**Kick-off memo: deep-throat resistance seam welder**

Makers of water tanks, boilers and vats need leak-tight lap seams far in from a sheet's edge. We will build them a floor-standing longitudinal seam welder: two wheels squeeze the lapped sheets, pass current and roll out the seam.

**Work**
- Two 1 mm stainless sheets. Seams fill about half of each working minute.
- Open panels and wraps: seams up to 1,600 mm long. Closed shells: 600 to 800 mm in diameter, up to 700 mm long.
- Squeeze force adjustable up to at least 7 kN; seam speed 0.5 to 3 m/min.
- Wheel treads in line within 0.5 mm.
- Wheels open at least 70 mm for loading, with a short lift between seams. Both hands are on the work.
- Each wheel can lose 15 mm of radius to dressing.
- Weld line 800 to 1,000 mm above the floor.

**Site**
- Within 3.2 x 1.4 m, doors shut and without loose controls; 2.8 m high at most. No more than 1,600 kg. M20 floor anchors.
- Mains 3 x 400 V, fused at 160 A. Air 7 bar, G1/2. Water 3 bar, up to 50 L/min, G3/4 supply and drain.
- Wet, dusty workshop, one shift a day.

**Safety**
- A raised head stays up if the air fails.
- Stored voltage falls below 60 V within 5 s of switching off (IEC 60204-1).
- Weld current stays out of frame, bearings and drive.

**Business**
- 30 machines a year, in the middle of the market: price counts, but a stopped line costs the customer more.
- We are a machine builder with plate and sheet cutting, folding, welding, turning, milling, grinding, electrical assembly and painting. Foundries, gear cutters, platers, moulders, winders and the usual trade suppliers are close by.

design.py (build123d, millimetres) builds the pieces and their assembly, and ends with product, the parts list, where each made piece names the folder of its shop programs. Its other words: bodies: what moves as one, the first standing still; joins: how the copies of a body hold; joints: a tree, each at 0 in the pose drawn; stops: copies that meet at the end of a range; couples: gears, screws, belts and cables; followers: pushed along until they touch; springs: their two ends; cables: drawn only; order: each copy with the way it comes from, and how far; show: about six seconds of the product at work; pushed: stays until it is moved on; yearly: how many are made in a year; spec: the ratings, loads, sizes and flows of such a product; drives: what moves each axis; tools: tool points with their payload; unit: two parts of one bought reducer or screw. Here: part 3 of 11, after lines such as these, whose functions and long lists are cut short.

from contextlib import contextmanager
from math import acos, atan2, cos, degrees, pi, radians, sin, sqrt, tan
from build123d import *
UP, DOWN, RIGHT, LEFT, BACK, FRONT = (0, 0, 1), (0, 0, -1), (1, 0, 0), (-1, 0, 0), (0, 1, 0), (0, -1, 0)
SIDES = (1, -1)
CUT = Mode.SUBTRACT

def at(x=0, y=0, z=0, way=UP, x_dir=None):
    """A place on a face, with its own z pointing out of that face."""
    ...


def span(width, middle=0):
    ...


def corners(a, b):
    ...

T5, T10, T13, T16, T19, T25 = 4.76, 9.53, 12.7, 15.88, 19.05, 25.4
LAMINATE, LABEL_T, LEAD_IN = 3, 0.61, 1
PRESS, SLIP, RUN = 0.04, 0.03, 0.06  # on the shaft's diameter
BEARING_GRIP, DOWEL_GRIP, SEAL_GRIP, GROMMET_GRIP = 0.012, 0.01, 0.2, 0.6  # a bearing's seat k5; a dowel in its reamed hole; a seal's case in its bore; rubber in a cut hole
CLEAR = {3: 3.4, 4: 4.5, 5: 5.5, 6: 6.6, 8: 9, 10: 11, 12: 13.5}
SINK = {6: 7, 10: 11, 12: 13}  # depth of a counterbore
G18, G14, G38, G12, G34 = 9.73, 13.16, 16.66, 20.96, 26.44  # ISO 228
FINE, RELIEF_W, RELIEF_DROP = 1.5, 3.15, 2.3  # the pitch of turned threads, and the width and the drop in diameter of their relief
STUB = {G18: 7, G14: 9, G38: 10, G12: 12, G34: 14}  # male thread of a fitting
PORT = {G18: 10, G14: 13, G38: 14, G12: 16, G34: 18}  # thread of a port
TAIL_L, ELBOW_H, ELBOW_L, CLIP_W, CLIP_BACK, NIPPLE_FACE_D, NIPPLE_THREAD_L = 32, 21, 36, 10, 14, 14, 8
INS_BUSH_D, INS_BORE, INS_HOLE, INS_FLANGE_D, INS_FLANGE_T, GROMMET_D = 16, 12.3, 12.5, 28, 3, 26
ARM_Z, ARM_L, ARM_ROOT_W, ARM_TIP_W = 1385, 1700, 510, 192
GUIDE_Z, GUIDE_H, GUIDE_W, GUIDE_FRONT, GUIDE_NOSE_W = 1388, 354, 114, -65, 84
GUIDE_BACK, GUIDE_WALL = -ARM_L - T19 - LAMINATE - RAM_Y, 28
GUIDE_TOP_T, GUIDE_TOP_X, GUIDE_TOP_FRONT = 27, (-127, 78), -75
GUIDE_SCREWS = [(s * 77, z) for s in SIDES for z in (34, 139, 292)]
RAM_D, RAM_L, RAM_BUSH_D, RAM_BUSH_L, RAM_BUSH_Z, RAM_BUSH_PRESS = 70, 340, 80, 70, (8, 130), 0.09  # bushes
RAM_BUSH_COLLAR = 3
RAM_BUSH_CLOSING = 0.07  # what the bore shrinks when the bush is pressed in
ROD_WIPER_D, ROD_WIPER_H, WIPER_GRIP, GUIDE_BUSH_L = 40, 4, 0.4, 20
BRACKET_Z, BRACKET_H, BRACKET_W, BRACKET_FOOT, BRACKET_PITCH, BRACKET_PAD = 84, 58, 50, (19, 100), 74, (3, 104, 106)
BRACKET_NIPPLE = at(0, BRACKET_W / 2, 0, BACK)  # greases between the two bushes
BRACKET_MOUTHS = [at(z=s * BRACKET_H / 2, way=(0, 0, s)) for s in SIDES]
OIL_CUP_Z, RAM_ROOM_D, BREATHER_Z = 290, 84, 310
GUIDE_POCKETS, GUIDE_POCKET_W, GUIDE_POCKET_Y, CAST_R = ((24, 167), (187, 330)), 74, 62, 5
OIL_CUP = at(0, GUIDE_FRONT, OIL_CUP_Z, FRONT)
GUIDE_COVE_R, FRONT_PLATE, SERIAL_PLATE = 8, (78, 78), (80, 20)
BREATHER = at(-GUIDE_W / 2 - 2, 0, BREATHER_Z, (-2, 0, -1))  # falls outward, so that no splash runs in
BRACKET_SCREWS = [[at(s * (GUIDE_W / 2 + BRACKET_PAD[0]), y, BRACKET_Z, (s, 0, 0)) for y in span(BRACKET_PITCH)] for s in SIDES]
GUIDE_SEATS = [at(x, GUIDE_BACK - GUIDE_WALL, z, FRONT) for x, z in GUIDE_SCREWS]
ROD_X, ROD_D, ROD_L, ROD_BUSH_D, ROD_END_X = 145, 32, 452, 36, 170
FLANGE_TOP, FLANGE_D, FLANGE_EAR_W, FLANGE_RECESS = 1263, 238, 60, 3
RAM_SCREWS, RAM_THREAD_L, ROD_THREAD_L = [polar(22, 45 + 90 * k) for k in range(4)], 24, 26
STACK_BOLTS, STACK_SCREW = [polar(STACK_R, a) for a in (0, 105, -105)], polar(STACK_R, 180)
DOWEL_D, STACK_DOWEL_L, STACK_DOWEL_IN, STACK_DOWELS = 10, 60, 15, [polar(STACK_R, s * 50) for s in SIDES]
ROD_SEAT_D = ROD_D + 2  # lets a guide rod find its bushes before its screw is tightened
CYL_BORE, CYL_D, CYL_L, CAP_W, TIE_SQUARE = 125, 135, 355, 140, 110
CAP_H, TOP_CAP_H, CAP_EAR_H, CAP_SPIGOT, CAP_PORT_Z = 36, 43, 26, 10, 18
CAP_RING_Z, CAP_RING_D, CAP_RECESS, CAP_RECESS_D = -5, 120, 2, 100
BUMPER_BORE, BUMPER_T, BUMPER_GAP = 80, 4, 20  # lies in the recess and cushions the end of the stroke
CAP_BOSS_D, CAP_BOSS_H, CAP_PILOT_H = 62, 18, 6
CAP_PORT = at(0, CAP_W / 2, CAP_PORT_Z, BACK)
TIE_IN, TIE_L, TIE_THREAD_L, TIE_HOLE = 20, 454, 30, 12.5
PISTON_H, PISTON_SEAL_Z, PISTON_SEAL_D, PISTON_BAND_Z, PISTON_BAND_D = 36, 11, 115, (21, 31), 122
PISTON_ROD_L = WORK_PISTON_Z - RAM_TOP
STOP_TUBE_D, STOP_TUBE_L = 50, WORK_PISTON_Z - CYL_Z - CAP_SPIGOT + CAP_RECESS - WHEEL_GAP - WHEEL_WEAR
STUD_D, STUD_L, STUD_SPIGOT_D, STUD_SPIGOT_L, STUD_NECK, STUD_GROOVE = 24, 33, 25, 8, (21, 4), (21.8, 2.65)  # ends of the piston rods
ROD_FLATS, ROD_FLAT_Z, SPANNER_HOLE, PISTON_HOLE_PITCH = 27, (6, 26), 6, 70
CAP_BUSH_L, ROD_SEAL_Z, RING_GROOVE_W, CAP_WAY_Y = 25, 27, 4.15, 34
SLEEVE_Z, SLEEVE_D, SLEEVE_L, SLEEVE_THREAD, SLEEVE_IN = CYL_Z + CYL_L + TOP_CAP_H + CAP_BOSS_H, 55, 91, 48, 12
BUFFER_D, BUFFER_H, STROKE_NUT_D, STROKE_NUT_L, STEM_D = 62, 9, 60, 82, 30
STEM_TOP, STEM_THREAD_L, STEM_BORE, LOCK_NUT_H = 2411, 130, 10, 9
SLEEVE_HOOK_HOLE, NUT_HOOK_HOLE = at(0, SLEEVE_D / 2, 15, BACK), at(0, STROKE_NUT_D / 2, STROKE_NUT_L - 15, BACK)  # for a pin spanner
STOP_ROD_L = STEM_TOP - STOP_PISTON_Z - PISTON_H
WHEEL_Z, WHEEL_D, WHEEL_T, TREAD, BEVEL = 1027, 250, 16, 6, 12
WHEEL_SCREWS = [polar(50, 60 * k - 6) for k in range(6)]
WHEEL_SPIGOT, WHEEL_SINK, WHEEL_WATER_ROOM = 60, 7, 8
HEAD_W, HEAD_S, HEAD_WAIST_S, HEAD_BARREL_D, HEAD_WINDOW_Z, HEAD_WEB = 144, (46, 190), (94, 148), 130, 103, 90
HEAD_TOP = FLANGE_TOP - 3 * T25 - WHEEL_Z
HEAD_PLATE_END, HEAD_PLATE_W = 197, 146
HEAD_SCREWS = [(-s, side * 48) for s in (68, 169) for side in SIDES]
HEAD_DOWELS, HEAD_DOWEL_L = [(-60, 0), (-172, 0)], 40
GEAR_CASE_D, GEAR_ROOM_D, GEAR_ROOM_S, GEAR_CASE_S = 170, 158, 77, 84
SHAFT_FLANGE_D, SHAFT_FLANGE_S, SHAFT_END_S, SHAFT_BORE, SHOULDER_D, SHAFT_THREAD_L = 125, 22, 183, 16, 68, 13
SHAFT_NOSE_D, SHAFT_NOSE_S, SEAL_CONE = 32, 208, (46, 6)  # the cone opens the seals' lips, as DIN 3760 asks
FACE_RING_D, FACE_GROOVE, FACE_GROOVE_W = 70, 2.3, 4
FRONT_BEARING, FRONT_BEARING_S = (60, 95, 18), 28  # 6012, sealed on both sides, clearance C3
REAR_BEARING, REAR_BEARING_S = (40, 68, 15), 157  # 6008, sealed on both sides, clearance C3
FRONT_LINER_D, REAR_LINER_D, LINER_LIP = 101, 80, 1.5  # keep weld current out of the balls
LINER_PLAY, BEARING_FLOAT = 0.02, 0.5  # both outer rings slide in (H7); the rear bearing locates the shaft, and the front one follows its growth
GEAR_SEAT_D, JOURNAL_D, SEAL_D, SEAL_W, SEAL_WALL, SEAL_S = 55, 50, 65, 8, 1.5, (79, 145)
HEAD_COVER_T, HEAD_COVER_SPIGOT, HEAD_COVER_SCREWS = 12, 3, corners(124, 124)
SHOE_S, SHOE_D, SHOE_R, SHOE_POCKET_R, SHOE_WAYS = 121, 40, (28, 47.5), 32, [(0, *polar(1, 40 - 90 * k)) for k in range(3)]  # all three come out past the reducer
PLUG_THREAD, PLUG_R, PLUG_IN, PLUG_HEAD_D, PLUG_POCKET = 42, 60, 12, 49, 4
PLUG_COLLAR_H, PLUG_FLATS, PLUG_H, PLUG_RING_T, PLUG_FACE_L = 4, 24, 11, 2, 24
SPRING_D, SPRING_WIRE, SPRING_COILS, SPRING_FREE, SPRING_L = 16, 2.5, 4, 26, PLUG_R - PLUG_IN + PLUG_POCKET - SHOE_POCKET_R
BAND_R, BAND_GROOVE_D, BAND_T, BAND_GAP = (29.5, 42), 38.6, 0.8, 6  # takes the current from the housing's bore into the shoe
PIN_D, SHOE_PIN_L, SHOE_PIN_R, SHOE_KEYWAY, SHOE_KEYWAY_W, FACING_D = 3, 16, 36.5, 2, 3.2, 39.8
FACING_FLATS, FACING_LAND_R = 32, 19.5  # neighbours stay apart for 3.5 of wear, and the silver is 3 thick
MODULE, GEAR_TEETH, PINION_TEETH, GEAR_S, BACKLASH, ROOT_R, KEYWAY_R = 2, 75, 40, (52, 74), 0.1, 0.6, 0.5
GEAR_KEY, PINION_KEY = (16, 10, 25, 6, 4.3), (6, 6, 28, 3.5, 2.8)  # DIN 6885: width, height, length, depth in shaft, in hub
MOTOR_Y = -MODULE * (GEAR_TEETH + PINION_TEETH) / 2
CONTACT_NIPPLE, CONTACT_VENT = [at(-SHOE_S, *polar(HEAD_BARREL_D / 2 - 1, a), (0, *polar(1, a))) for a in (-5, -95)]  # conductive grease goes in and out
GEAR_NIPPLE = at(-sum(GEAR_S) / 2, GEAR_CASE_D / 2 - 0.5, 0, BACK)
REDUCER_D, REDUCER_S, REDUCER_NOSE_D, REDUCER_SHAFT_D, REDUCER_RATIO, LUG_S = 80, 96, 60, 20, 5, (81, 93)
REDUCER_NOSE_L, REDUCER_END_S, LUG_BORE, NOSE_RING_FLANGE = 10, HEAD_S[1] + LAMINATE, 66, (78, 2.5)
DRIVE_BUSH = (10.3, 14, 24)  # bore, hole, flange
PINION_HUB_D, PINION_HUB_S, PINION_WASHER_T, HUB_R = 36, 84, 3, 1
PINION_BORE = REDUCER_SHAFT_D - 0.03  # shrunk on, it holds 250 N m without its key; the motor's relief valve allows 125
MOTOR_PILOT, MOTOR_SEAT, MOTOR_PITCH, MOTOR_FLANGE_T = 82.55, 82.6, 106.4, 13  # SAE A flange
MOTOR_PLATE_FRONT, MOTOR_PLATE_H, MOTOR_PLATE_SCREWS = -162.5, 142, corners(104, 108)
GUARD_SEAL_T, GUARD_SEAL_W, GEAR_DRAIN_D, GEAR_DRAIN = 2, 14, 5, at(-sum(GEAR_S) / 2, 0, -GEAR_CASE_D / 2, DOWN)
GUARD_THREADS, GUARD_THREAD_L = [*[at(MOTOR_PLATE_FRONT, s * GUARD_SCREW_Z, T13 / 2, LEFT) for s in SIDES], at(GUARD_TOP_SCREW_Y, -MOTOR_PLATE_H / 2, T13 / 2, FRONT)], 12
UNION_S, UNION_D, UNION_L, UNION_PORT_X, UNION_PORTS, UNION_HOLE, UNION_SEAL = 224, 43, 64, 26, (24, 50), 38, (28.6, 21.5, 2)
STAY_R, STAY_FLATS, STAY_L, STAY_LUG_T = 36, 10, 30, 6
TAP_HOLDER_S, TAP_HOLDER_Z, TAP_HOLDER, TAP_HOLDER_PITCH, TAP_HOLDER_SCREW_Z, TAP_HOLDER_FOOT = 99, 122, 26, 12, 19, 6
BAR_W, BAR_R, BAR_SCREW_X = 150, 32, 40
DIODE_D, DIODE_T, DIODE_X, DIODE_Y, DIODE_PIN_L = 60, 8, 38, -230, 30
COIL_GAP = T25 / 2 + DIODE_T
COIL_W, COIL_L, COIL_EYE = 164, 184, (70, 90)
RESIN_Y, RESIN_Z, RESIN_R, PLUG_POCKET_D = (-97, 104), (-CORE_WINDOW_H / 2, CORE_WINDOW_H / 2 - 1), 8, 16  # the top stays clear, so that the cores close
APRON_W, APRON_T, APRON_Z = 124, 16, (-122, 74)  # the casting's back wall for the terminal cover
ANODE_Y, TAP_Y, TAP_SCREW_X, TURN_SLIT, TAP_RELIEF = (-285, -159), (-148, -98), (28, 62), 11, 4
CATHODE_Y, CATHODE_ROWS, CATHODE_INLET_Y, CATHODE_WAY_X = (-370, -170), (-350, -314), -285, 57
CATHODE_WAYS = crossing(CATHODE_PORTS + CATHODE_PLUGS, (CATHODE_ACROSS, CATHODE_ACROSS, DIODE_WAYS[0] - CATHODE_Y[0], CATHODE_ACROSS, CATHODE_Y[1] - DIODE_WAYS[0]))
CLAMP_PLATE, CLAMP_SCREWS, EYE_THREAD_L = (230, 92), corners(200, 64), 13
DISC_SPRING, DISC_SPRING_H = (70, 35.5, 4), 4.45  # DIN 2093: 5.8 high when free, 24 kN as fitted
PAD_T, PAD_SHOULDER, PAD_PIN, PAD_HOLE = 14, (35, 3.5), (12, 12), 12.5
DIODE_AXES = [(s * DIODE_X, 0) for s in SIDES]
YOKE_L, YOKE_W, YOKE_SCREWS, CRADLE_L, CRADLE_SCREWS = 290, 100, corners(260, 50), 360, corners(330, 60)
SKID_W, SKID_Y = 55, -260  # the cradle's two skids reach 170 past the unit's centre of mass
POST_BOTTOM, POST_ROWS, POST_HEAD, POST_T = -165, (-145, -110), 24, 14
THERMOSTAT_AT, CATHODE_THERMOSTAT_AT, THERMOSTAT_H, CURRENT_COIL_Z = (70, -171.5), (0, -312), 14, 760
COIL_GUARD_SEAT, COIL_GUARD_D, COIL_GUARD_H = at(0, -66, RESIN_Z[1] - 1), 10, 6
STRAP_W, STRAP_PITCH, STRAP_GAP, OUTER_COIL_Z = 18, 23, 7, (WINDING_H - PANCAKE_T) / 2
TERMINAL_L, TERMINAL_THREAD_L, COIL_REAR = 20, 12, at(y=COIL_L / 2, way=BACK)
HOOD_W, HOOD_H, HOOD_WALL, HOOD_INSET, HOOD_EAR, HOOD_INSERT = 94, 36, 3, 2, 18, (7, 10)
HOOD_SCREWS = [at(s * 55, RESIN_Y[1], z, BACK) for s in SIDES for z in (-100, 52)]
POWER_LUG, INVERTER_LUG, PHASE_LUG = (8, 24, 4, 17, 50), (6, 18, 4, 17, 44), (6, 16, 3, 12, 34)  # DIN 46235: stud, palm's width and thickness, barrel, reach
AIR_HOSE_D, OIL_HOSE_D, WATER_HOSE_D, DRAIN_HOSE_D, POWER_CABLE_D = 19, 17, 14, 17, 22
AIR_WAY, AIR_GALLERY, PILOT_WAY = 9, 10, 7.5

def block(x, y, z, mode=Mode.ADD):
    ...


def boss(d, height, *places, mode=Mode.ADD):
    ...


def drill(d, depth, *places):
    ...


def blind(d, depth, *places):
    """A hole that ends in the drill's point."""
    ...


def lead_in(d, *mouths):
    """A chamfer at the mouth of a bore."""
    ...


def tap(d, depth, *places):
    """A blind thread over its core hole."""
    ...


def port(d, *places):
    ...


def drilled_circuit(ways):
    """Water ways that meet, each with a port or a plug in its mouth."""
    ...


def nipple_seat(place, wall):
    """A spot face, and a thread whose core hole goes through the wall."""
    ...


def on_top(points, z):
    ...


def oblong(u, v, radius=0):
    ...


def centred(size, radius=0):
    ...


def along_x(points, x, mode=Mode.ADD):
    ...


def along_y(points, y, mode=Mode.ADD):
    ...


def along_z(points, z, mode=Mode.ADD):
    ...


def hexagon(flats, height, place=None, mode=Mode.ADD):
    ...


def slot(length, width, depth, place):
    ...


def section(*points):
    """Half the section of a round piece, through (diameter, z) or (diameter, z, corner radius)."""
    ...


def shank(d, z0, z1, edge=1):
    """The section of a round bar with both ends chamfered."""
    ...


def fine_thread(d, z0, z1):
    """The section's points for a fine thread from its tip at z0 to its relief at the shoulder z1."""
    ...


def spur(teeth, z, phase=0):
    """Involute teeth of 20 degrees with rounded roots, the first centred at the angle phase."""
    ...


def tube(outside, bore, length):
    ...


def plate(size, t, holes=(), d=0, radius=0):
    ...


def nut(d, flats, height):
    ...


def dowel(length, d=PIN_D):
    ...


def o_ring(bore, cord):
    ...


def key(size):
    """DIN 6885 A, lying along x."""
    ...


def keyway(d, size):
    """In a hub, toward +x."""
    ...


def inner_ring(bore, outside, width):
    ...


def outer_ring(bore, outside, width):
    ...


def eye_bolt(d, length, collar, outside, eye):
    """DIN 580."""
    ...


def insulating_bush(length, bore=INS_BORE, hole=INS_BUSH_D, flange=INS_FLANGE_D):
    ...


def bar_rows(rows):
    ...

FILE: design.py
def make_terminal_cover():
    """A drip-proof hood over both primary terminals; the cables enter from below."""
    back, front, (low, high) = RESIN_Y[1], RESIN_Y[1] + HOOD_H, APRON_Z
    cable_y, way = COIL_L / 2 + TERMINAL_L + lug_mouth(POWER_LUG, False).position.Z, POWER_CABLE_D + 1
    with BuildPart() as part:
        along_y(oblong(span(HOOD_W), (low + HOOD_INSET, high - HOOD_INSET), RESIN_R), (back, front))
        fillet(part.edges().group_by(Axis.Y)[-1], HOOD_WALL)
        for screw in HOOD_SCREWS[:2]:
            along_y(oblong(span(APRON_W), span(HOOD_EAR, screw.position.Z), HOOD_WALL), (back, back + HOOD_WALL))
        inset = HOOD_INSET + HOOD_WALL
        along_y(oblong(span(HOOD_W - 2 * HOOD_WALL), (low + inset, high - inset), RESIN_R - HOOD_WALL), (back, front - HOOD_WALL), CUT)
        for s in SIDES:
            slot(2 * (cable_y - back) + way, way, 2 * inset, at(s * STRAP_PITCH, back, low, DOWN, BACK))
        drill(CLEAR[4], HOOD_WALL, *[screw * Pos(0, 0, HOOD_WALL) for screw in HOOD_SCREWS])
    return part.part


def lug_mouth(size, angled):
    """Where the cable enters the barrel."""
    _, width, _, barrel, reach = size
    return at((width + barrel) / 2 + 2, 0, reach) if angled else at(reach, 0, barrel / 2 + 0.5, RIGHT)


def cable_lug(size, angled):
    stud, width, t, barrel, reach = size
    with BuildPart() as part:
        along_z(oblong((-width / 2, width / 2 + 8), span(width), 4), (0, t))
        boss(barrel, reach if angled else reach - width / 2 - 2, lug_mouth(size, angled) * at(way=DOWN))
        drill(CLEAR[stud], t, at(z=t))
    return part.part


def make_power_lug():
    return cable_lug(POWER_LUG, False)


def make_inverter_lug():
    return cable_lug(INVERTER_LUG, True)


def make_phase_lug():
    return cable_lug(PHASE_LUG, True)


def make_tap_link():
    """Joins the upper turn's right end to the lower turn's left end."""
    x, z, slit = COIL_W / 2, COIL_GAP, TURN_SLIT / 2
    with BuildPart() as part:
        along_y([(slit, z), (x, z), (x, TAP_RELIEF - z), (-slit, TAP_RELIEF - z), (-slit, -z), (-x, -z), (-x, z - TAP_RELIEF), (slit, z - TAP_RELIEF)], span(TAP_Y[1] - TAP_Y[0]))
        tap(10, 23, *[at(s * u, 0, s * z, (0, 0, s)) for s in SIDES for u in TAP_SCREW_X])
    return part.part


def make_tap_post():
    """The negative terminal: an angle that hangs under the centre tap."""
    top, x = -COIL_GAP - T19, COIL_W / 2
    with BuildPart() as part:
        along_x([(TAP_Y[0], top), (TAP_Y[1], top), (TAP_Y[1], top - POST_HEAD), (TAP_Y[0] + POST_T, top - POST_HEAD), (TAP_Y[0] + POST_T, POST_BOTTOM), (TAP_Y[0], POST_BOTTOM)], (-x, x))
        block((-TURN_SLIT / 2, x), TAP_Y, (top - TAP_RELIEF, top), CUT)
        drill(CLEAR[10], POST_HEAD, *[at(-u, sum(TAP_Y) / 2, top) for u in TAP_SCREW_X])
        drill(12, POST_T, *[at(u, TAP_Y[0], z, FRONT) for u, z in bar_rows(POST_ROWS)])
    return part.part


def make_cathode_plate():
    with BuildPart() as part:
        block(span(BAR_W), CATHODE_Y, span(T25))
        drill(10, T25, *on_top(bar_rows(CATHODE_ROWS), T25 / 2))
        drill(PIN_D, T25, *[at(s * DIODE_X, DIODE_Y, T25 / 2) for s in SIDES])
        tap(4, 8, at(*CATHODE_THERMOSTAT_AT, T25 / 2))
        drilled_circuit(CATHODE_WAYS)
    return part.part


def make_diode():
    with BuildPart() as part:
        revolve(shank(DIODE_D, 0, DIODE_T), Axis.Z)
        drill(PIN_D + 0.1, 2.6, at(z=DIODE_T), at(way=DOWN))
    return part.part


def make_diode_pin():
    return dowel(DIODE_PIN_L)


def make_thermostat():
    with BuildPart() as part:
        boss(4, 6, at(z=-6))
        hexagon(17, 4)
        boss(16, THERMOSTAT_H)
    return part.part


def make_coil_thermostat():
    with BuildPart() as part:
        revolve(section((0, 0), (COIL_GUARD_D, 0), (COIL_GUARD_D, COIL_GUARD_H, 2), (0, COIL_GUARD_H)), Axis.Z)
    return part.part


def make_current_coil():
    with BuildPart() as part:
        along_z(centred((BAR_W + 24, T19 + 24), 12), (0, 30))
        block(span(BAR_W), span(T19), (0, 30), CUT)
    return part.part


def make_clamp_insulator():
    return plate(CLAMP_PLATE, LAMINATE, CLAMP_SCREWS, CLEAR[10], 4)


def diode_clamp(screw_hole):
    with BuildPart() as part:
        add(plate(CLAMP_PLATE, T25, CLAMP_SCREWS, screw_hole, 4))
        drill(PAD_HOLE, T25, *on_top(DIODE_AXES, T25))
    return part.part


def make_upper_diode_clamp():
    with BuildPart() as part:
        add(diode_clamp(CLEAR[10]))
        drill(8, T25, at(z=T25))
    return part.part


def make_transformer_eye():
    return eye_bolt(8, EYE_THREAD_L, 20, 36, 20)


def make_lower_diode_clamp():
    return diode_clamp(10)


def make_pressure_pad():
    """Spreads one spring's force evenly over the diode under it, however the clamp bends."""
    (shoulder, step), (pin, length) = PAD_SHOULDER, PAD_PIN
    with BuildPart() as part:
        revolve(section((0, 0), (DIODE_D - 1, 0), (DIODE_D, 0.5), (DIODE_D, PAD_T - 0.5), (DIODE_D - 1, PAD_T), (shoulder, PAD_T), (shoulder, PAD_T + step),
                        (pin, PAD_T + step), (pin, PAD_T + length - 1), (pin - 2, PAD_T + length), (0, PAD_T + length)), Axis.Z)
    return part.part


def make_disc_spring():
    outside, bore, t = DISC_SPRING
    with BuildPart() as part:
        revolve(section((bore, 0), (bore + 2, 0), (outside, DISC_SPRING_H - t), (outside, DISC_SPRING_H), (outside - 2, DISC_SPRING_H), (bore, t)), Axis.Z)
    return part.part


def make_core_yoke():
    with BuildPart() as part:
        add(plate((YOKE_L, YOKE_W), T19, YOKE_SCREWS, CLEAR[10], 4))
        drill(8, T19, at(z=T19))
    return part.part


def make_core_cradle():
    x = CRADLE_L / 2
    half = [(x - SKID_W, -YOKE_W / 2, 10), (x - SKID_W, SKID_Y, 4), (x, SKID_Y, 4), (x, YOKE_W / 2, 4)]
    with BuildPart() as part:
        along_z(half + [(-u, v, r) for u, v, r in half[::-1]], (0, T13))
        drill(10, T13, *on_top(YOKE_SCREWS, T13))
        drill(CLEAR[10], T13, *on_top(CRADLE_SCREWS, T13))
    return part.part


# ---------------------------------------------------------------- ram and its guide
def make_nose_insulator():
    return plate((ARM_TIP_W, GUIDE_H), LAMINATE, [(x, z - GUIDE_H / 2) for x, z in GUIDE_SCREWS], INS_HOLE)


def make_nose_bush():
    return insulating_bush(GUIDE_WALL - 0.5)


def ram_housing_casting():
    x, nose, wall_y, back_x = GUIDE_W / 2, GUIDE_NOSE_W / 2, GUIDE_BACK - GUIDE_WALL, ARM_TIP_W / 2
    barrel, wall = [(nose, GUIDE_FRONT, 6), (x, GUIDE_FRONT + 13, 6), (x, GUIDE_BACK, 0)], [(x, 0, 0), (x, wall_y, CAST_R), (back_x, wall_y, 3), (back_x, GUIDE_BACK, 0)]
    (ear, edge), under = GUIDE_TOP_X, GUIDE_H - GUIDE_TOP_T
    with BuildPart() as part:
        along_z(barrel + [(-u, v, r) for u, v, r in barrel[::-1]], (0, under))
        along_z([(edge, GUIDE_TOP_FRONT, 4), (back_x, wall_y - 10), (back_x, GUIDE_BACK), (-back_x, GUIDE_BACK), (-back_x, -25, 10), (ear, -35, 8), (ear, GUIDE_TOP_FRONT, 8)], (under, GUIDE_H))
        level = part.edges().filter_by_position(Axis.Z, *span(0.1, under))
        fillet(level.filter_by_position(Axis.X, *span(GUIDE_W + 1)).filter_by_position(Axis.Y, GUIDE_FRONT - 1, wall_y), GUIDE_COVE_R)
        along_z(wall + [(-u, v, r) for u, v, r in wall[::-1]], (0, under))
        block(span(GUIDE_W + 2 * BRACKET_PAD[0]), span(BRACKET_PAD[1]), span(BRACKET_PAD[2], BRACKET_Z))
        for z in GUIDE_POCKETS:
            along_y(oblong(span(GUIDE_POCKET_W), z, 12), (GUIDE_POCKET_Y, GUIDE_BACK), CUT)
        fillet(part.edges().filter_by_position(Axis.Y, GUIDE_POCKET_Y - 0.01, GUIDE_POCKET_Y + 0.01), 8)
    return part.part


def ram_housing_threads():
    """As (size, depth, places that face one way)."""
    return [(12, TIE_IN + 3, on_top(corners(TIE_SQUARE, TIE_SQUARE), GUIDE_H)), (G18, PORT[G18], [OIL_CUP]), *[(10, 22, side) for side in BRACKET_SCREWS]]


def ram_housing_rooms():
    """As (depth, mouth); a bush's collar stops on the floor of each."""
    return [(GUIDE_H - RAM_BUSH_Z[1] - RAM_BUSH_L + RAM_BUSH_COLLAR, at(z=GUIDE_H)), (RAM_BUSH_Z[0] + RAM_BUSH_COLLAR, at(way=DOWN))]


def make_ram_housing():
    with BuildPart() as part:
        add(ram_housing_casting())
        drill(RAM_BUSH_D, GUIDE_H, at(z=GUIDE_H))
        for depth, mouth in ram_housing_rooms():
            drill(RAM_ROOM_D, depth, mouth)
            lead_in(RAM_ROOM_D, mouth)
        drill(INS_BUSH_D, GUIDE_WALL, *GUIDE_SEATS)
        drill(6, GUIDE_WALL, OIL_CUP, BREATHER)
        for d, depth, places in ram_housing_threads():
            tap(d, depth, *places)
    return part.part


def make_ram_bush():
    with BuildPart() as part:
        revolve(shank(RAM_BUSH_D + RAM_BUSH_PRESS, 0, RAM_BUSH_L), Axis.Z)
        boss(RAM_ROOM_D - 0.5, RAM_BUSH_COLLAR, at(z=RAM_BUSH_L - RAM_BUSH_COLLAR))
        boss(RAM_D + RAM_BUSH_CLOSING, RAM_BUSH_L, mode=CUT)
        boss(RAM_D + 2, 4, at(z=RAM_BUSH_L / 2 - 2), mode=CUT)  # oil groove
    return part.part


def make_front_plate():
    return plate(FRONT_PLATE, LABEL_T, radius=1)


def make_serial_plate():
    return plate(SERIAL_PLATE, LABEL_T, radius=1)


def make_oil_cup():
    with BuildPart() as part:
        boss(G18, STUB[G18] + 16, at(z=-STUB[G18]))
        hexagon(12, 5)
        boss(12, 22, at(0, -6, 17, BACK))
        boss(14, 2, at(0, 16, 17, BACK))
    return part.part


def make_guide_bracket():
    """About the guide rod's axis."""
    seat, foot, end = GUIDE_W / 2 - ROD_X, BRACKET_FOOT[1] / 2, ROD_END_X - ROD_X
    half = [(seat + BRACKET_PAD[0], -foot, 0), (seat + BRACKET_FOOT[0], -foot, 2), (seat + BRACKET_FOOT[0], -BRACKET_W / 2, 0), (end, -BRACKET_W / 2, 3)]
    with BuildPart() as part:
        along_z(half + [(u, -v, r) for u, v, r in half[::-1]], span(BRACKET_H))
        drill(ROD_BUSH_D, BRACKET_H, at(z=BRACKET_H / 2))
        drill(ROD_WIPER_D, ROD_WIPER_H, *BRACKET_MOUTHS)
        drill(CLEAR[10], BRACKET_FOOT[0], *[at(seat, y, 0, LEFT) for y in span(BRACKET_PITCH)])
        nipple_seat(BRACKET_NIPPLE, BRACKET_W / 2)
    return part.part

def wrapped_bush(length):
    """ISO 3547, as it is before it is pressed in; its bore then closes to the rod's nominal size."""
    with BuildPart() as part:
        revolve(shank(ROD_BUSH_D + PRESS, 0, length, 0.6), Axis.Z)
        boss(ROD_D + PRESS, length, mode=CUT)
    return part.part


def make_rod_bush():
    return wrapped_bush(CAP_BUSH_L)


def make_guide_bush():
    return wrapped_bush(GUIDE_BUSH_L)


def wiper(d, outside, height):
    """Its lip scrapes at z = 0."""
    lip, waist = d - WIPER_GRIP, (d + outside) / 2
    with BuildPart() as part:
        revolve(section((lip, 0), (lip + 2, 0), (waist, -0.3 * height), (outside - 2, 0), (outside, 0), (outside, -height), (d + 2, -height), (lip, -0.2 * height)), Axis.Z)
    return part.part


def make_ram_wiper():
    return wiper(RAM_D, RAM_ROOM_D + SEAL_GRIP, RAM_BUSH_Z[0])


def make_rod_wiper():
    return wiper(ROD_D, ROD_WIPER_D + SEAL_GRIP, ROD_WIPER_H)


def make_ram():
    with BuildPart() as part:
        revolve(shank(RAM_D - RUN, 0, RAM_L), Axis.Z)
        tap(STUD_D, STUD_L + 4, at(z=RAM_L))
        drill(STUD_SPIGOT_D, STUD_SPIGOT_L + 1, at(z=RAM_L))
        tap(10, RAM_THREAD_L, *[at(x, y, 0, DOWN) for x, y in RAM_SCREWS])
    return part.part


def make_guide_rod():
    with BuildPart() as part:
        revolve(shank(ROD_D - RUN, 0, ROD_L), Axis.Z)
        tap(12, ROD_THREAD_L, at(way=DOWN))
    return part.part


def make_ram_flange():
    rods = [(s * ROD_X, 0) for s in SIDES]
    with BuildPart() as part:
        with BuildSketch() as plan:
            Circle(FLANGE_D / 2)
            RectangleRounded(2 * ROD_END_X, FLANGE_EAR_W, 2)
            fillet([v for v in plan.vertices() if abs(abs(v.Y) - FLANGE_EAR_W / 2) < 0.01 and abs(v.X) < FLANGE_D / 2], 10)
        extrude(amount=-T25)
        drill(RAM_D, FLANGE_RECESS, at())
        drill(ROD_SEAT_D, FLANGE_RECESS, *on_top(rods, 0))
        drill(DOWEL_D, T25, *on_top(STACK_DOWELS, 0))
        drill(CLEAR[10], T25, *on_top(RAM_SCREWS, 0))
        drill(18, SINK[10], *[at(x, y, -T25, DOWN) for x, y in RAM_SCREWS])
        drill(CLEAR[12], T25, *on_top([*rods, *STACK_BOLTS, STACK_SCREW], 0))
        drill(20, SINK[12], *[at(x, y, -T25, DOWN) for x, y in rods], *on_top([*STACK_BOLTS, STACK_SCREW], 0))
    return part.part


def make_stack_dowel():
    return dowel(STACK_DOWEL_L, DOWEL_D)


# ---------------------------------------------------------------- two-stage air cylinder
def make_cylinder_tube():
    with BuildPart() as part:
        revolve(section((CYL_BORE + 2, 0), (CYL_D, 0), (CYL_D, CYL_L), (CYL_BORE + 2, CYL_L), (CYL_BORE, CYL_L - 2), (CYL_BORE, 2)), Axis.Z)
    return part.part


def cylinder_cap(height, boss_d, boss_h):
    """The tube seats on z = 0; the port lies toward +y."""
    spigot, (low, high) = CYL_BORE - 0.1, span(RING_GROOVE_W, CAP_RING_Z)
    with BuildPart() as part:
        along_z(centred((CAP_W, CAP_W), 8), (0, height))
        for x, y in corners(CAP_W, CAP_W):
            along_z(oblong(span(68, x), span(68, y), 14), (CAP_EAR_H, height), CUT)
        revolve(section((0, 0), (spigot, 0), (spigot, high), (CAP_RING_D, high), (CAP_RING_D, low), (spigot, low), (spigot, 0.5 - CAP_SPIGOT), (spigot - 1, -CAP_SPIGOT),
                        (CAP_RECESS_D, -CAP_SPIGOT), (CAP_RECESS_D, CAP_RECESS - CAP_SPIGOT), (0, CAP_RECESS - CAP_SPIGOT)), Axis.Z)
        boss(boss_d, boss_h, at(z=height))
        drill(ROD_D + 0.5, height + boss_h + CAP_SPIGOT, at(z=height + boss_h))
        drill(ROD_BUSH_D, CAP_BUSH_L, at(z=CAP_RECESS - CAP_SPIGOT, way=DOWN))
        boss(ROD_D + 5, RING_GROOVE_W, at(z=ROD_SEAL_Z - RING_GROOVE_W / 2), mode=CUT)
        blind(AIR_GALLERY, CAP_W / 2 - CAP_WAY_Y + 6, CAP_PORT)
        port(G38, CAP_PORT)
        blind(AIR_WAY, CAP_SPIGOT + CAP_PORT_Z, at(0, CAP_WAY_Y, -CAP_SPIGOT, DOWN))
        drill(TIE_HOLE, CAP_EAR_H, *on_top(corners(TIE_SQUARE, TIE_SQUARE), CAP_EAR_H))
    return part.part


def make_bottom_cap():
    return cylinder_cap(CAP_H, RAM_ROOM_D - RUN, CAP_PILOT_H)


def make_top_cap():
    with BuildPart() as part:
        add(cylinder_cap(TOP_CAP_H, CAP_BOSS_D, CAP_BOSS_H))
        drill(SLEEVE_THREAD, SLEEVE_IN + 1, at(z=TOP_CAP_H + CAP_BOSS_H))
        drill(SLEEVE_THREAD + 0.5, RING_GROOVE_W, at(z=TOP_CAP_H + CAP_BOSS_H - SLEEVE_IN))
    return part.part


def make_tie_rod():
    with BuildPart() as part:
        revolve(shank(12, 0, TIE_L), Axis.Z)
    return part.part


def make_piston():
    """The rod's shoulder bears on z = 0; the recess lets air in between the two pistons."""
    d, (low, high), seat, floor = CYL_BORE - 0.5, span(6.8, PISTON_SEAL_Z), STUD_SPIGOT_L + 1, PISTON_H - CAP_RECESS
    with BuildPart() as part:
        revolve(section((STUD_D, seat), (STUD_SPIGOT_D, seat), (STUD_SPIGOT_D, 1.5), (STUD_SPIGOT_D + 1.2, 0), (d - 1, 0), (d, 0.5), (d, low), (PISTON_SEAL_D, low), (PISTON_SEAL_D, high), (d, high),
                        (d, PISTON_BAND_Z[0]), (PISTON_BAND_D, PISTON_BAND_Z[0]), (PISTON_BAND_D, PISTON_BAND_Z[1]), (d, PISTON_BAND_Z[1]), (d, PISTON_H),
                        (CAP_RECESS_D, PISTON_H), (CAP_RECESS_D, floor), (STUD_D, floor)), Axis.Z)
        blind(SPANNER_HOLE, 8, *[at(0, y, floor) for y in span(PISTON_HOLE_PITCH)])
    return part.part


def rod_end(shoulder, way, sealed=True):
    """The section's points from the axis to the rod: thread, neck, and a spigot with the groove of a ring."""
    spigot, (neck, neck_l), (low, high) = STUD_SPIGOT_D - SLIP, STUD_NECK, span(STUD_GROOVE[1], STUD_SPIGOT_L / 2)
    groove = [(spigot, high), (STUD_GROOVE[0], high), (STUD_GROOVE[0], low), (spigot, low)] * sealed
    points = [(0, STUD_L), (neck, STUD_L), (STUD_D, STUD_L - 1.5), (STUD_D, STUD_SPIGOT_L + neck_l), (neck, STUD_SPIGOT_L + neck_l), (neck, STUD_SPIGOT_L), (spigot, STUD_SPIGOT_L),
              *groove, (spigot, 0), (ROD_D - 1.5, 0), (ROD_D - RUN, -2)]
    return [(d, shoulder + way * z) for d, z in points]


def make_piston_rod():
    with BuildPart() as part:
        revolve(section(*rod_end(0, -1, sealed=False), *rod_end(PISTON_ROD_L, 1)[::-1]), Axis.Z)
        for s in SIDES:
            block(span(ROD_D), (s * ROD_FLATS / 2, s * ROD_D), ROD_FLAT_Z, CUT)
    return part.part


def make_stop_rod():
    """Hollow: it carries the welding air to the room between the pistons."""
    plain = STOP_ROD_L - STEM_THREAD_L
    with BuildPart() as part:
        revolve(section(*rod_end(0, -1), (ROD_D - RUN, plain - 2), (STEM_D, plain), *fine_thread(STEM_D, STOP_ROD_L, plain)[::-1], (0, STOP_ROD_L)), Axis.Z)
        drill(STEM_BORE, STOP_ROD_L + STUD_L, at(z=STOP_ROD_L))
        port(G38, at(z=STOP_ROD_L))
    return part.part


def make_stop_sleeve():
    with BuildPart() as part:
        revolve(section((0, -SLEEVE_IN), *fine_thread(SLEEVE_THREAD, -SLEEVE_IN, 0), (0, 0)), Axis.Z)
        revolve(shank(SLEEVE_D, 0, SLEEVE_L, 0.5), Axis.Z)
        drill(ROD_D + 1, SLEEVE_L + SLEEVE_IN, at(z=SLEEVE_L))
        blind(SPANNER_HOLE, SPANNER_HOLE, SLEEVE_HOOK_HOLE)
    return part.part


def make_stop_buffer():
    return tube(BUFFER_D, ROD_D + 2, BUFFER_H)


def make_stop_tube():
    """Lands on the bottom cap when a wheel is off, with the ram still in both its bushes."""
    return tube(STOP_TUBE_D, ROD_D, STOP_TUBE_L)


def make_piston_bumper():
    """Its gap lets the air reach the whole face of a piston that lies on it."""
    with BuildPart() as part:
        add(tube(CAP_RECESS_D - 1, BUMPER_BORE, BUMPER_T))
        block(span(BUMPER_GAP), (0, CAP_RECESS_D), (0, BUMPER_T), CUT)
    return part.part


def make_stroke_nut():
    with BuildPart() as part:
        revolve(shank(STROKE_NUT_D, 0, STROKE_NUT_L, 2), Axis.Z)
        boss(STEM_D, STROKE_NUT_L, mode=CUT)
        boss(ROD_D + 1, STROKE_NUT_L / 2, mode=CUT)
        blind(SPANNER_HOLE, SPANNER_HOLE, NUT_HOOK_HOLE)
    return part.part


def make_stroke_lock_nut():
    return nut(STEM_D, 41, LOCK_NUT_H)


def make_cap_ring():
    return o_ring(CAP_RING_D, 3)


def make_piston_ring():
    return o_ring(PISTON_SEAL_D, 5.7)


def make_rod_ring():
    return o_ring(ROD_D - 0.5, 3)


def make_stud_ring():
    return o_ring(21.5, 2)


def make_wear_band():
    return tube(CYL_BORE - RUN, PISTON_BAND_D, PISTON_BAND_Z[1] - PISTON_BAND_Z[0])


# ---------------------------------------------------------------- upper head; round pieces have z along the stations
def wheel_blank(d):
    face, edge = WHEEL_T / 2, TREAD / 2
    return section((0, -face), (d - 2 * BEVEL, -face), (d, -edge, 2), (d, edge, 2), (d - 2 * BEVEL, face), (0, face))


def make_upper_wheel():
    face = [at(x, -y, -WHEEL_T / 2, DOWN) for x, y in WHEEL_SCREWS]
    with BuildPart() as part:
        revolve(wheel_blank(WHEEL_D), Axis.Z)
        drill(WHEEL_SPIGOT, WHEEL_WATER_ROOM, at(z=WHEEL_T / 2))  # spigot and water room
        drill(CLEAR[8], WHEEL_T, *face)
        drill(15, WHEEL_SINK, *face)
    return part.part


def make_wheel_shaft():
    face, spigot, seat_end = WHEEL_T / 2, WHEEL_SPIGOT - RUN, SHAFT_END_S - SHAFT_THREAD_L
    front, rear = FRONT_BEARING[0] + BEARING_GRIP, REAR_BEARING[0] + BEARING_GRIP

    def seat(d, start, end):
        return [(d, start), (d, end - 2 * LEAD_IN), (d - LEAD_IN, end)]

    steps = [(spigot, face - 3), (spigot, face), (FACE_RING_D, face), (FACE_RING_D, face + FACE_GROOVE), (FACE_RING_D + 2 * FACE_GROOVE_W, face + FACE_GROOVE), (FACE_RING_D + 2 * FACE_GROOVE_W, face),
             (SHAFT_FLANGE_D, face), (SHAFT_FLANGE_D, SHAFT_FLANGE_S), (SHOULDER_D, SHAFT_FLANGE_S), (SHOULDER_D, FRONT_BEARING_S),
             *seat(front, FRONT_BEARING_S, HEAD_S[0] - 0.5), *seat(GEAR_SEAT_D, HEAD_S[0] - 0.5, GEAR_S[1]),
             (JOURNAL_D, GEAR_S[1]), (JOURNAL_D, REAR_BEARING_S - SEAL_CONE[1]), (SEAL_CONE[0], REAR_BEARING_S),
             (rear, REAR_BEARING_S), (rear, seat_end - 2), (REAR_BEARING[0], seat_end), *fine_thread(REAR_BEARING[0], SHAFT_END_S, seat_end)[::-1], *seat(SHAFT_NOSE_D, SHAFT_END_S, SHAFT_NOSE_S)]
    with BuildPart() as part:
        revolve(section((SHAFT_BORE, face - 3), *steps, (SHAFT_BORE, SHAFT_NOSE_S)), Axis.Z)
        port(G12, at(z=SHAFT_NOSE_S))
        drill(8, SHAFT_FLANGE_S - face, *[at(x, -y, SHAFT_FLANGE_S) for x, y in WHEEL_SCREWS])
        slot(GEAR_KEY[2], GEAR_KEY[0], GEAR_KEY[3], at(GEAR_SEAT_D / 2, 0, (HEAD_S[0] + GEAR_S[1]) / 2, RIGHT, UP))
    return part.part


def make_face_ring():
    return o_ring(FACE_RING_D, 3)


def gear_hub(d, face, end):
    middle, skirt = sum(GEAR_S) / 2, d + 4 * HUB_R
    revolve(section((0, middle), (skirt, middle), (skirt, face), (d, face, HUB_R), (d, end), (0, end)), Axis.Z)


def make_wheel_gear():
    with BuildPart() as part:
        extrude(spur(GEAR_TEETH, GEAR_S[0], 180), GEAR_S[1] - GEAR_S[0], dir=UP)
        gear_hub(SHOULDER_D, GEAR_S[0], HEAD_S[0])
        boss(GEAR_SEAT_D - PRESS, GEAR_S[1], mode=CUT)
        lead_in(GEAR_SEAT_D - PRESS, at(z=HEAD_S[0], way=DOWN))
        along_z(keyway(GEAR_SEAT_D, GEAR_KEY), (0, GEAR_S[1]), CUT)
    return part.part


def make_gear_key():
    return key(GEAR_KEY)


def make_pinion():
    with BuildPart() as part:
        extrude(spur(PINION_TEETH, GEAR_S[0], 180 / PINION_TEETH), GEAR_S[1] - GEAR_S[0], dir=UP)
        gear_hub(PINION_HUB_D, GEAR_S[1], PINION_HUB_S)
        boss(PINION_BORE, PINION_HUB_S, mode=CUT)
        lead_in(PINION_BORE, at(z=PINION_HUB_S))
        along_z(keyway(REDUCER_SHAFT_D, PINION_KEY), (0, PINION_HUB_S), CUT)
    return part.part


def make_pinion_key():
    return key(PINION_KEY)


def make_pinion_washer():
    return tube(28, 6.6, PINION_WASHER_T)


def station(s, y=0, z=0, way=RIGHT):
    return at(-s, y, z, way)


def shoe_place(way, r):
    return at(-SHOE_S, way[1] * r, way[2] * r, way)


def shoe_pin_place(way):
    return station(REAR_BEARING_S - LINER_LIP, way[1] * SHOE_PIN_R, way[2] * SHOE_PIN_R, LEFT)


def shoe_keyway():
    block((-SHOE_D, SHOE_KEYWAY - SHOE_D / 2), span(SHOE_KEYWAY_W), (0, PLUG_R), CUT)


def head_housing_casting():
    """Two clamp blocks, the contact barrel between them, the gear case and a lug for the reducer's nose."""
    (front, rear), half = HEAD_S, HEAD_W / 2
    with BuildPart() as part:
        block((-rear, -front), span(HEAD_W), (-half, HEAD_TOP))
        along_y(oblong((-HEAD_WAIST_S[1], -HEAD_WAIST_S[0]), (-HEAD_W, HEAD_WINDOW_Z), 6), span(HEAD_W), CUT)
        boss(HEAD_BARREL_D, rear - front, station(rear))
        block((-rear, -front), span(HEAD_WEB), (0, HEAD_TOP))
        boss(GEAR_CASE_D, GEAR_CASE_S - front, station(GEAR_CASE_S))
        block((-rear, -front), (-HEAD_W, -half), span(2 * HEAD_W), CUT)
        along_x([(-half, -40), (-half, 40), (MOTOR_Y - 40, 40, 30), (MOTOR_Y - 40, -40, 30)], (-LUG_S[1], -LUG_S[0]))
    return part.part


def head_housing_bores():
    """As (diameter, depth, mouth)."""
    front, rear = HEAD_S
    return [(JOURNAL_D + 4, rear - front, station(front)), (GEAR_ROOM_D, GEAR_ROOM_S - front, station(front)), (SEAL_D, SEAL_S[0] + SEAL_W - front, station(front)),
            (REAR_LINER_D, rear - REAR_BEARING_S + LINER_LIP, station(rear, way=LEFT)), (SEAL_D, rear - SEAL_S[1], station(rear, way=LEFT)),
            (LUG_BORE, LUG_S[1] - LUG_S[0], station(LUG_S[0], MOTOR_Y)), *[(SHOE_D, PLUG_R - 14, shoe_place(way, PLUG_R)) for way in SHOE_WAYS]]


def head_housing_mouths():
    """Where the seals and the rear liner go in, as (diameter, mouth)."""
    return [(SEAL_D, station(GEAR_ROOM_S)), (SEAL_D, station(REAR_BEARING_S - LINER_LIP, way=LEFT)), (REAR_LINER_D, station(HEAD_S[1], way=LEFT))]


def head_housing_threads():
    """As (size, depth, places that face one way)."""
    front, rear = HEAD_S
    return [(12, 28, on_top(HEAD_SCREWS, HEAD_TOP)), (8, 18, [station(front, y, z) for y, z in HEAD_COVER_SCREWS]), (10, 24, [station(rear, y, z, LEFT) for y, z in MOTOR_PLATE_SCREWS]),
            *[(5, 12, [at(x, s * HEAD_W / 2, TAP_HOLDER_Z + TAP_HOLDER_SCREW_Z, (0, s, 0)) for x in span(TAP_HOLDER_PITCH, -TAP_HOLDER_S)]) for s in SIDES]]


def make_head_housing():
    plug_seats = [shoe_place(way, PLUG_R - PLUG_RING_T) for way in SHOE_WAYS]
    with BuildPart() as part:
        add(head_housing_casting())
        for bore in head_housing_bores():
            drill(*bore)
        for mouth in head_housing_mouths():
            lead_in(*mouth)
        drill(DOWEL_D, HEAD_DOWEL_L / 2 + 2, *on_top(HEAD_DOWELS, HEAD_TOP))
        boss(PLUG_HEAD_D + 1, PLUG_FACE_L, *plug_seats, mode=CUT)
        drill(PLUG_THREAD - FINE, PLUG_IN + 3, *plug_seats)
        drill(PLUG_THREAD, PLUG_IN, *plug_seats)
        drill(PIN_D, SHOE_PIN_L, *[shoe_pin_place(way) for way in SHOE_WAYS])
        for d, depth, places in head_housing_threads():
            tap(d, depth, *places)
        nipple_seat(GEAR_NIPPLE, NIPPLE_THREAD_L)
        drill(GEAR_DRAIN_D, GEAR_CASE_D - GEAR_ROOM_D, GEAR_DRAIN)
        for place in (CONTACT_NIPPLE, CONTACT_VENT):
            nipple_seat(place, 45)
    return part.part


def make_grease_vent():
    """Spent grease and silver dust leave here, before the seals see any pressure."""
    with BuildPart() as part:
        revolve(section((0, -5), (6, -5), (6, 5), (4, 5), (4, 6), (7, 6), (7, 7.5), (0, 7.5)), Axis.Z)
        hexagon(10, 5)
    return part.part


def make_head_dowel():
    return dowel(HEAD_DOWEL_L, DOWEL_D)


def make_head_plate():
    with BuildPart() as part:
        boss(FLANGE_D, T25)
        along_y([(0, 0), (0, T25), (T25 / 2 - HEAD_PLATE_END, T25), (-HEAD_PLATE_END, T25 / 2), (-HEAD_PLATE_END, 0)], span(HEAD_PLATE_W))
        fillet([edge for edge in part.edges().filter_by(Axis.Z) if -FLANGE_D / 2 < edge.center().X < 0], 10)
        drill(CLEAR[12], T25, *on_top(STACK_BOLTS + HEAD_SCREWS, T25))
        drill(20, SINK[12], *on_top(HEAD_SCREWS, T25))
        drill(12, T25, at(*STACK_SCREW, T25))  # over the head's centre of gravity: it takes an eye bolt for lifting
        drill(DOWEL_D, T25, *on_top(HEAD_DOWELS, T25))
        blind(DOWEL_D, STACK_DOWEL_IN, *on_top(STACK_DOWELS, T25))
    return part.part


def make_head_cover():
    seat = HEAD_S[0]
    with BuildPart() as part:
        with BuildSketch(Plane.XY.offset(seat)) as plan:
            Circle(GEAR_CASE_D / 2)
            Rectangle(HEAD_W, HEAD_W)
            fillet([v for v in plan.vertices() if 1 < min(abs(v.X), abs(v.Y)) < HEAD_W / 2 - 1 and v.X > 1 - HEAD_W / 2], 10)
        extrude(amount=-HEAD_COVER_T)
        boss(SHAFT_FLANGE_D, seat - SHAFT_FLANGE_S - 1, at(z=SHAFT_FLANGE_S + 1))
        boss(GEAR_ROOM_D - RUN, HEAD_COVER_SPIGOT, at(z=seat))
        block((-HEAD_W, -HEAD_W / 2), span(2 * HEAD_W), (0, 2 * seat), CUT)
        boss(FRONT_LINER_D, seat, at(z=FRONT_BEARING_S - LINER_LIP), mode=CUT)
        lead_in(FRONT_LINER_D, at(z=seat + HEAD_COVER_SPIGOT))
        boss(FRONT_BEARING[1] - 7, seat, mode=CUT)
        drill(CLEAR[8], HEAD_COVER_T, *on_top(HEAD_COVER_SCREWS, seat))
    return part.part


def bearing_liner(seat, bearing, end_play=0):
    """Bonded into its seat with epoxy, so that its bore keeps its size."""
    (_, outside, width), skin = bearing, seat - SLIP
    bore = outside + LINER_PLAY
    with BuildPart() as part:
        revolve(section((outside - 7, -LINER_LIP), (skin - LEAD_IN, -LINER_LIP), (skin, LEAD_IN - LINER_LIP), (skin, width), (bore + LEAD_IN, width), (bore, width - LEAD_IN),
                        (bore, -end_play), (outside - 7, -end_play)), Axis.Z)
    return part.part


def make_front_liner():
    return bearing_liner(FRONT_LINER_D, FRONT_BEARING, BEARING_FLOAT)


def make_rear_liner():
    return bearing_liner(REAR_LINER_D, REAR_BEARING)


def make_bearing_retainer():
    return tube(REAR_LINER_D - 0.2, REAR_BEARING[1] - 7, HEAD_S[1] - REAR_BEARING_S - REAR_BEARING[2])


def make_front_bearing_inner():
    return inner_ring(*FRONT_BEARING)


def make_front_bearing_outer():
    return outer_ring(*FRONT_BEARING)


def make_rear_bearing_inner():
    return inner_ring(*REAR_BEARING)


def make_rear_bearing_outer():
    return outer_ring(*REAR_BEARING)


def make_shaft_nut():
    """KM 8."""
    with BuildPart() as part:
        revolve(section((40, 0), (48, 0), (58, 3), (58, 9), (40, 9)), Axis.Z)
        with PolarLocations(29, 4):
            Box(5, 6, 20, mode=CUT)
    return part.part


def make_shaft_seal():
    """DIN 3760 A; its lip and its open side are at z = 0."""
    outside, lip, wall = SEAL_D + SEAL_GRIP, JOURNAL_D - WIPER_GRIP, SEAL_WALL
    with BuildPart() as part:
        revolve(section((lip, -wall), (lip + wall, 0), (lip + 3 * wall, 0), (lip + 3 * wall, wall - SEAL_W), (outside - 2 * wall, wall - SEAL_W), (outside - 2 * wall, 0), (outside, 0),
                        (outside, -SEAL_W), (lip + wall, -SEAL_W)), Axis.Z)
    return part.part


def make_silver_facing():
    """Its hollow is formed to the journal, whose axis is x."""
    with BuildPart() as part:
        boss(FACING_D, SHOE_R[0] - FACING_LAND_R, at(z=FACING_LAND_R))
        block(span(SHOE_D), span(FACING_FLATS), (0, SHOE_R[0]), Mode.INTERSECT)
        boss(JOURNAL_D + SLIP, 2 * SHOE_D, at(-SHOE_D, way=RIGHT), mode=CUT)
        shoe_keyway()
    return part.part


def make_contact_shoe():
    with BuildPart() as part:
        revolve(shank(SHOE_D - RUN, *SHOE_R, 0.4), Axis.Z)
        revolve(section(*oblong((BAND_GROOVE_D, SHOE_D), BAND_R)), Axis.Z, mode=CUT)
        drill(SPRING_D + 1, SHOE_R[1] - SHOE_POCKET_R, at(z=SHOE_R[1]))
        shoe_keyway()
    return part.part


def make_contact_band():
    """Its louvres stand proud of the shoe and press on the bore."""
    with BuildPart() as part:
        revolve(section(*oblong((BAND_GROOVE_D, BAND_GROOVE_D + 2 * BAND_T), BAND_R)), Axis.Z)
        block((-SHOE_D, 0), span(BAND_GAP), BAND_R, CUT)
    return part.part


def make_shoe_pin():
    return dowel(SHOE_PIN_L)


def make_shoe_spring():
    """It presses with 240 N, and with 120 N when the silver is worn away."""
    return tube(SPRING_D, SPRING_D - 2 * SPRING_WIRE, SPRING_L)


def make_shoe_plug():
    with BuildPart() as part:
        revolve(section((0, -PLUG_IN), *fine_thread(PLUG_THREAD, -PLUG_IN, 0), (0, 0)), Axis.Z)
        boss(PLUG_HEAD_D, PLUG_COLLAR_H)
        hexagon(PLUG_FLATS, PLUG_H)
        drill(SPRING_D + 1, PLUG_POCKET, at(z=-PLUG_IN, way=DOWN))
    return part.part


def make_plug_ring():
    return tube(PLUG_HEAD_D, PLUG_THREAD + 0.3, PLUG_RING_T)


def make_motor_plate():
    with BuildPart() as part:
        along_z(oblong((MOTOR_PLATE_FRONT, HEAD_W / 2), span(MOTOR_PLATE_H), 3), (0, T13))
        drill(MOTOR_SEAT, T13, at(MOTOR_Y, 0, T13))
        drill(CLEAR[12], T13, *[at(MOTOR_Y, y, T13) for y in span(MOTOR_PITCH)])
        drill(DRIVE_BUSH[1], T13, *on_top(MOTOR_PLATE_SCREWS, T13))
        drill(UNION_HOLE, T13, at(z=T13))
        drill(6, T13, at(0, STAY_R, T13))
        tap(5, GUARD_THREAD_L, *GUARD_THREADS)
    return part.part


def make_drive_insulator():
    """With the drive bushes and the nose ring it keeps weld current out of gears, reducer and union."""
    with BuildPart() as part:
        add(plate((HEAD_W, MOTOR_PLATE_H), LAMINATE, MOTOR_PLATE_SCREWS, CLEAR[10], 3))
        drill(UNION_HOLE, LAMINATE, at(z=LAMINATE))
    return part.part


def make_drive_bush():
    return insulating_bush(T13 - 0.7, *DRIVE_BUSH)


def make_nose_ring():
    """Carries the reducer's nose in the housing's lug; its flange lies on z = 0."""
    (flange, t), skin, end = NOSE_RING_FLANGE, LUG_BORE + PRESS, LUG_S[0] - LUG_S[1]
    with BuildPart() as part:
        revolve(section((REDUCER_NOSE_D, end), (skin - LEAD_IN, end), (skin, end + LEAD_IN), (skin, 0), (flange, 0), (flange, t), (REDUCER_NOSE_D, t)), Axis.Z)
    return part.part


def two_bolt_flange(z, body_d):
    """SAE A, its ears along y."""
    along_z([(0, -92, 14), (50, 0, 39), (0, 92, 14), (-50, 0, 39)], z)
    block(span(body_d + 1), span(MOTOR_PITCH + 26), span(1000), Mode.INTERSECT)
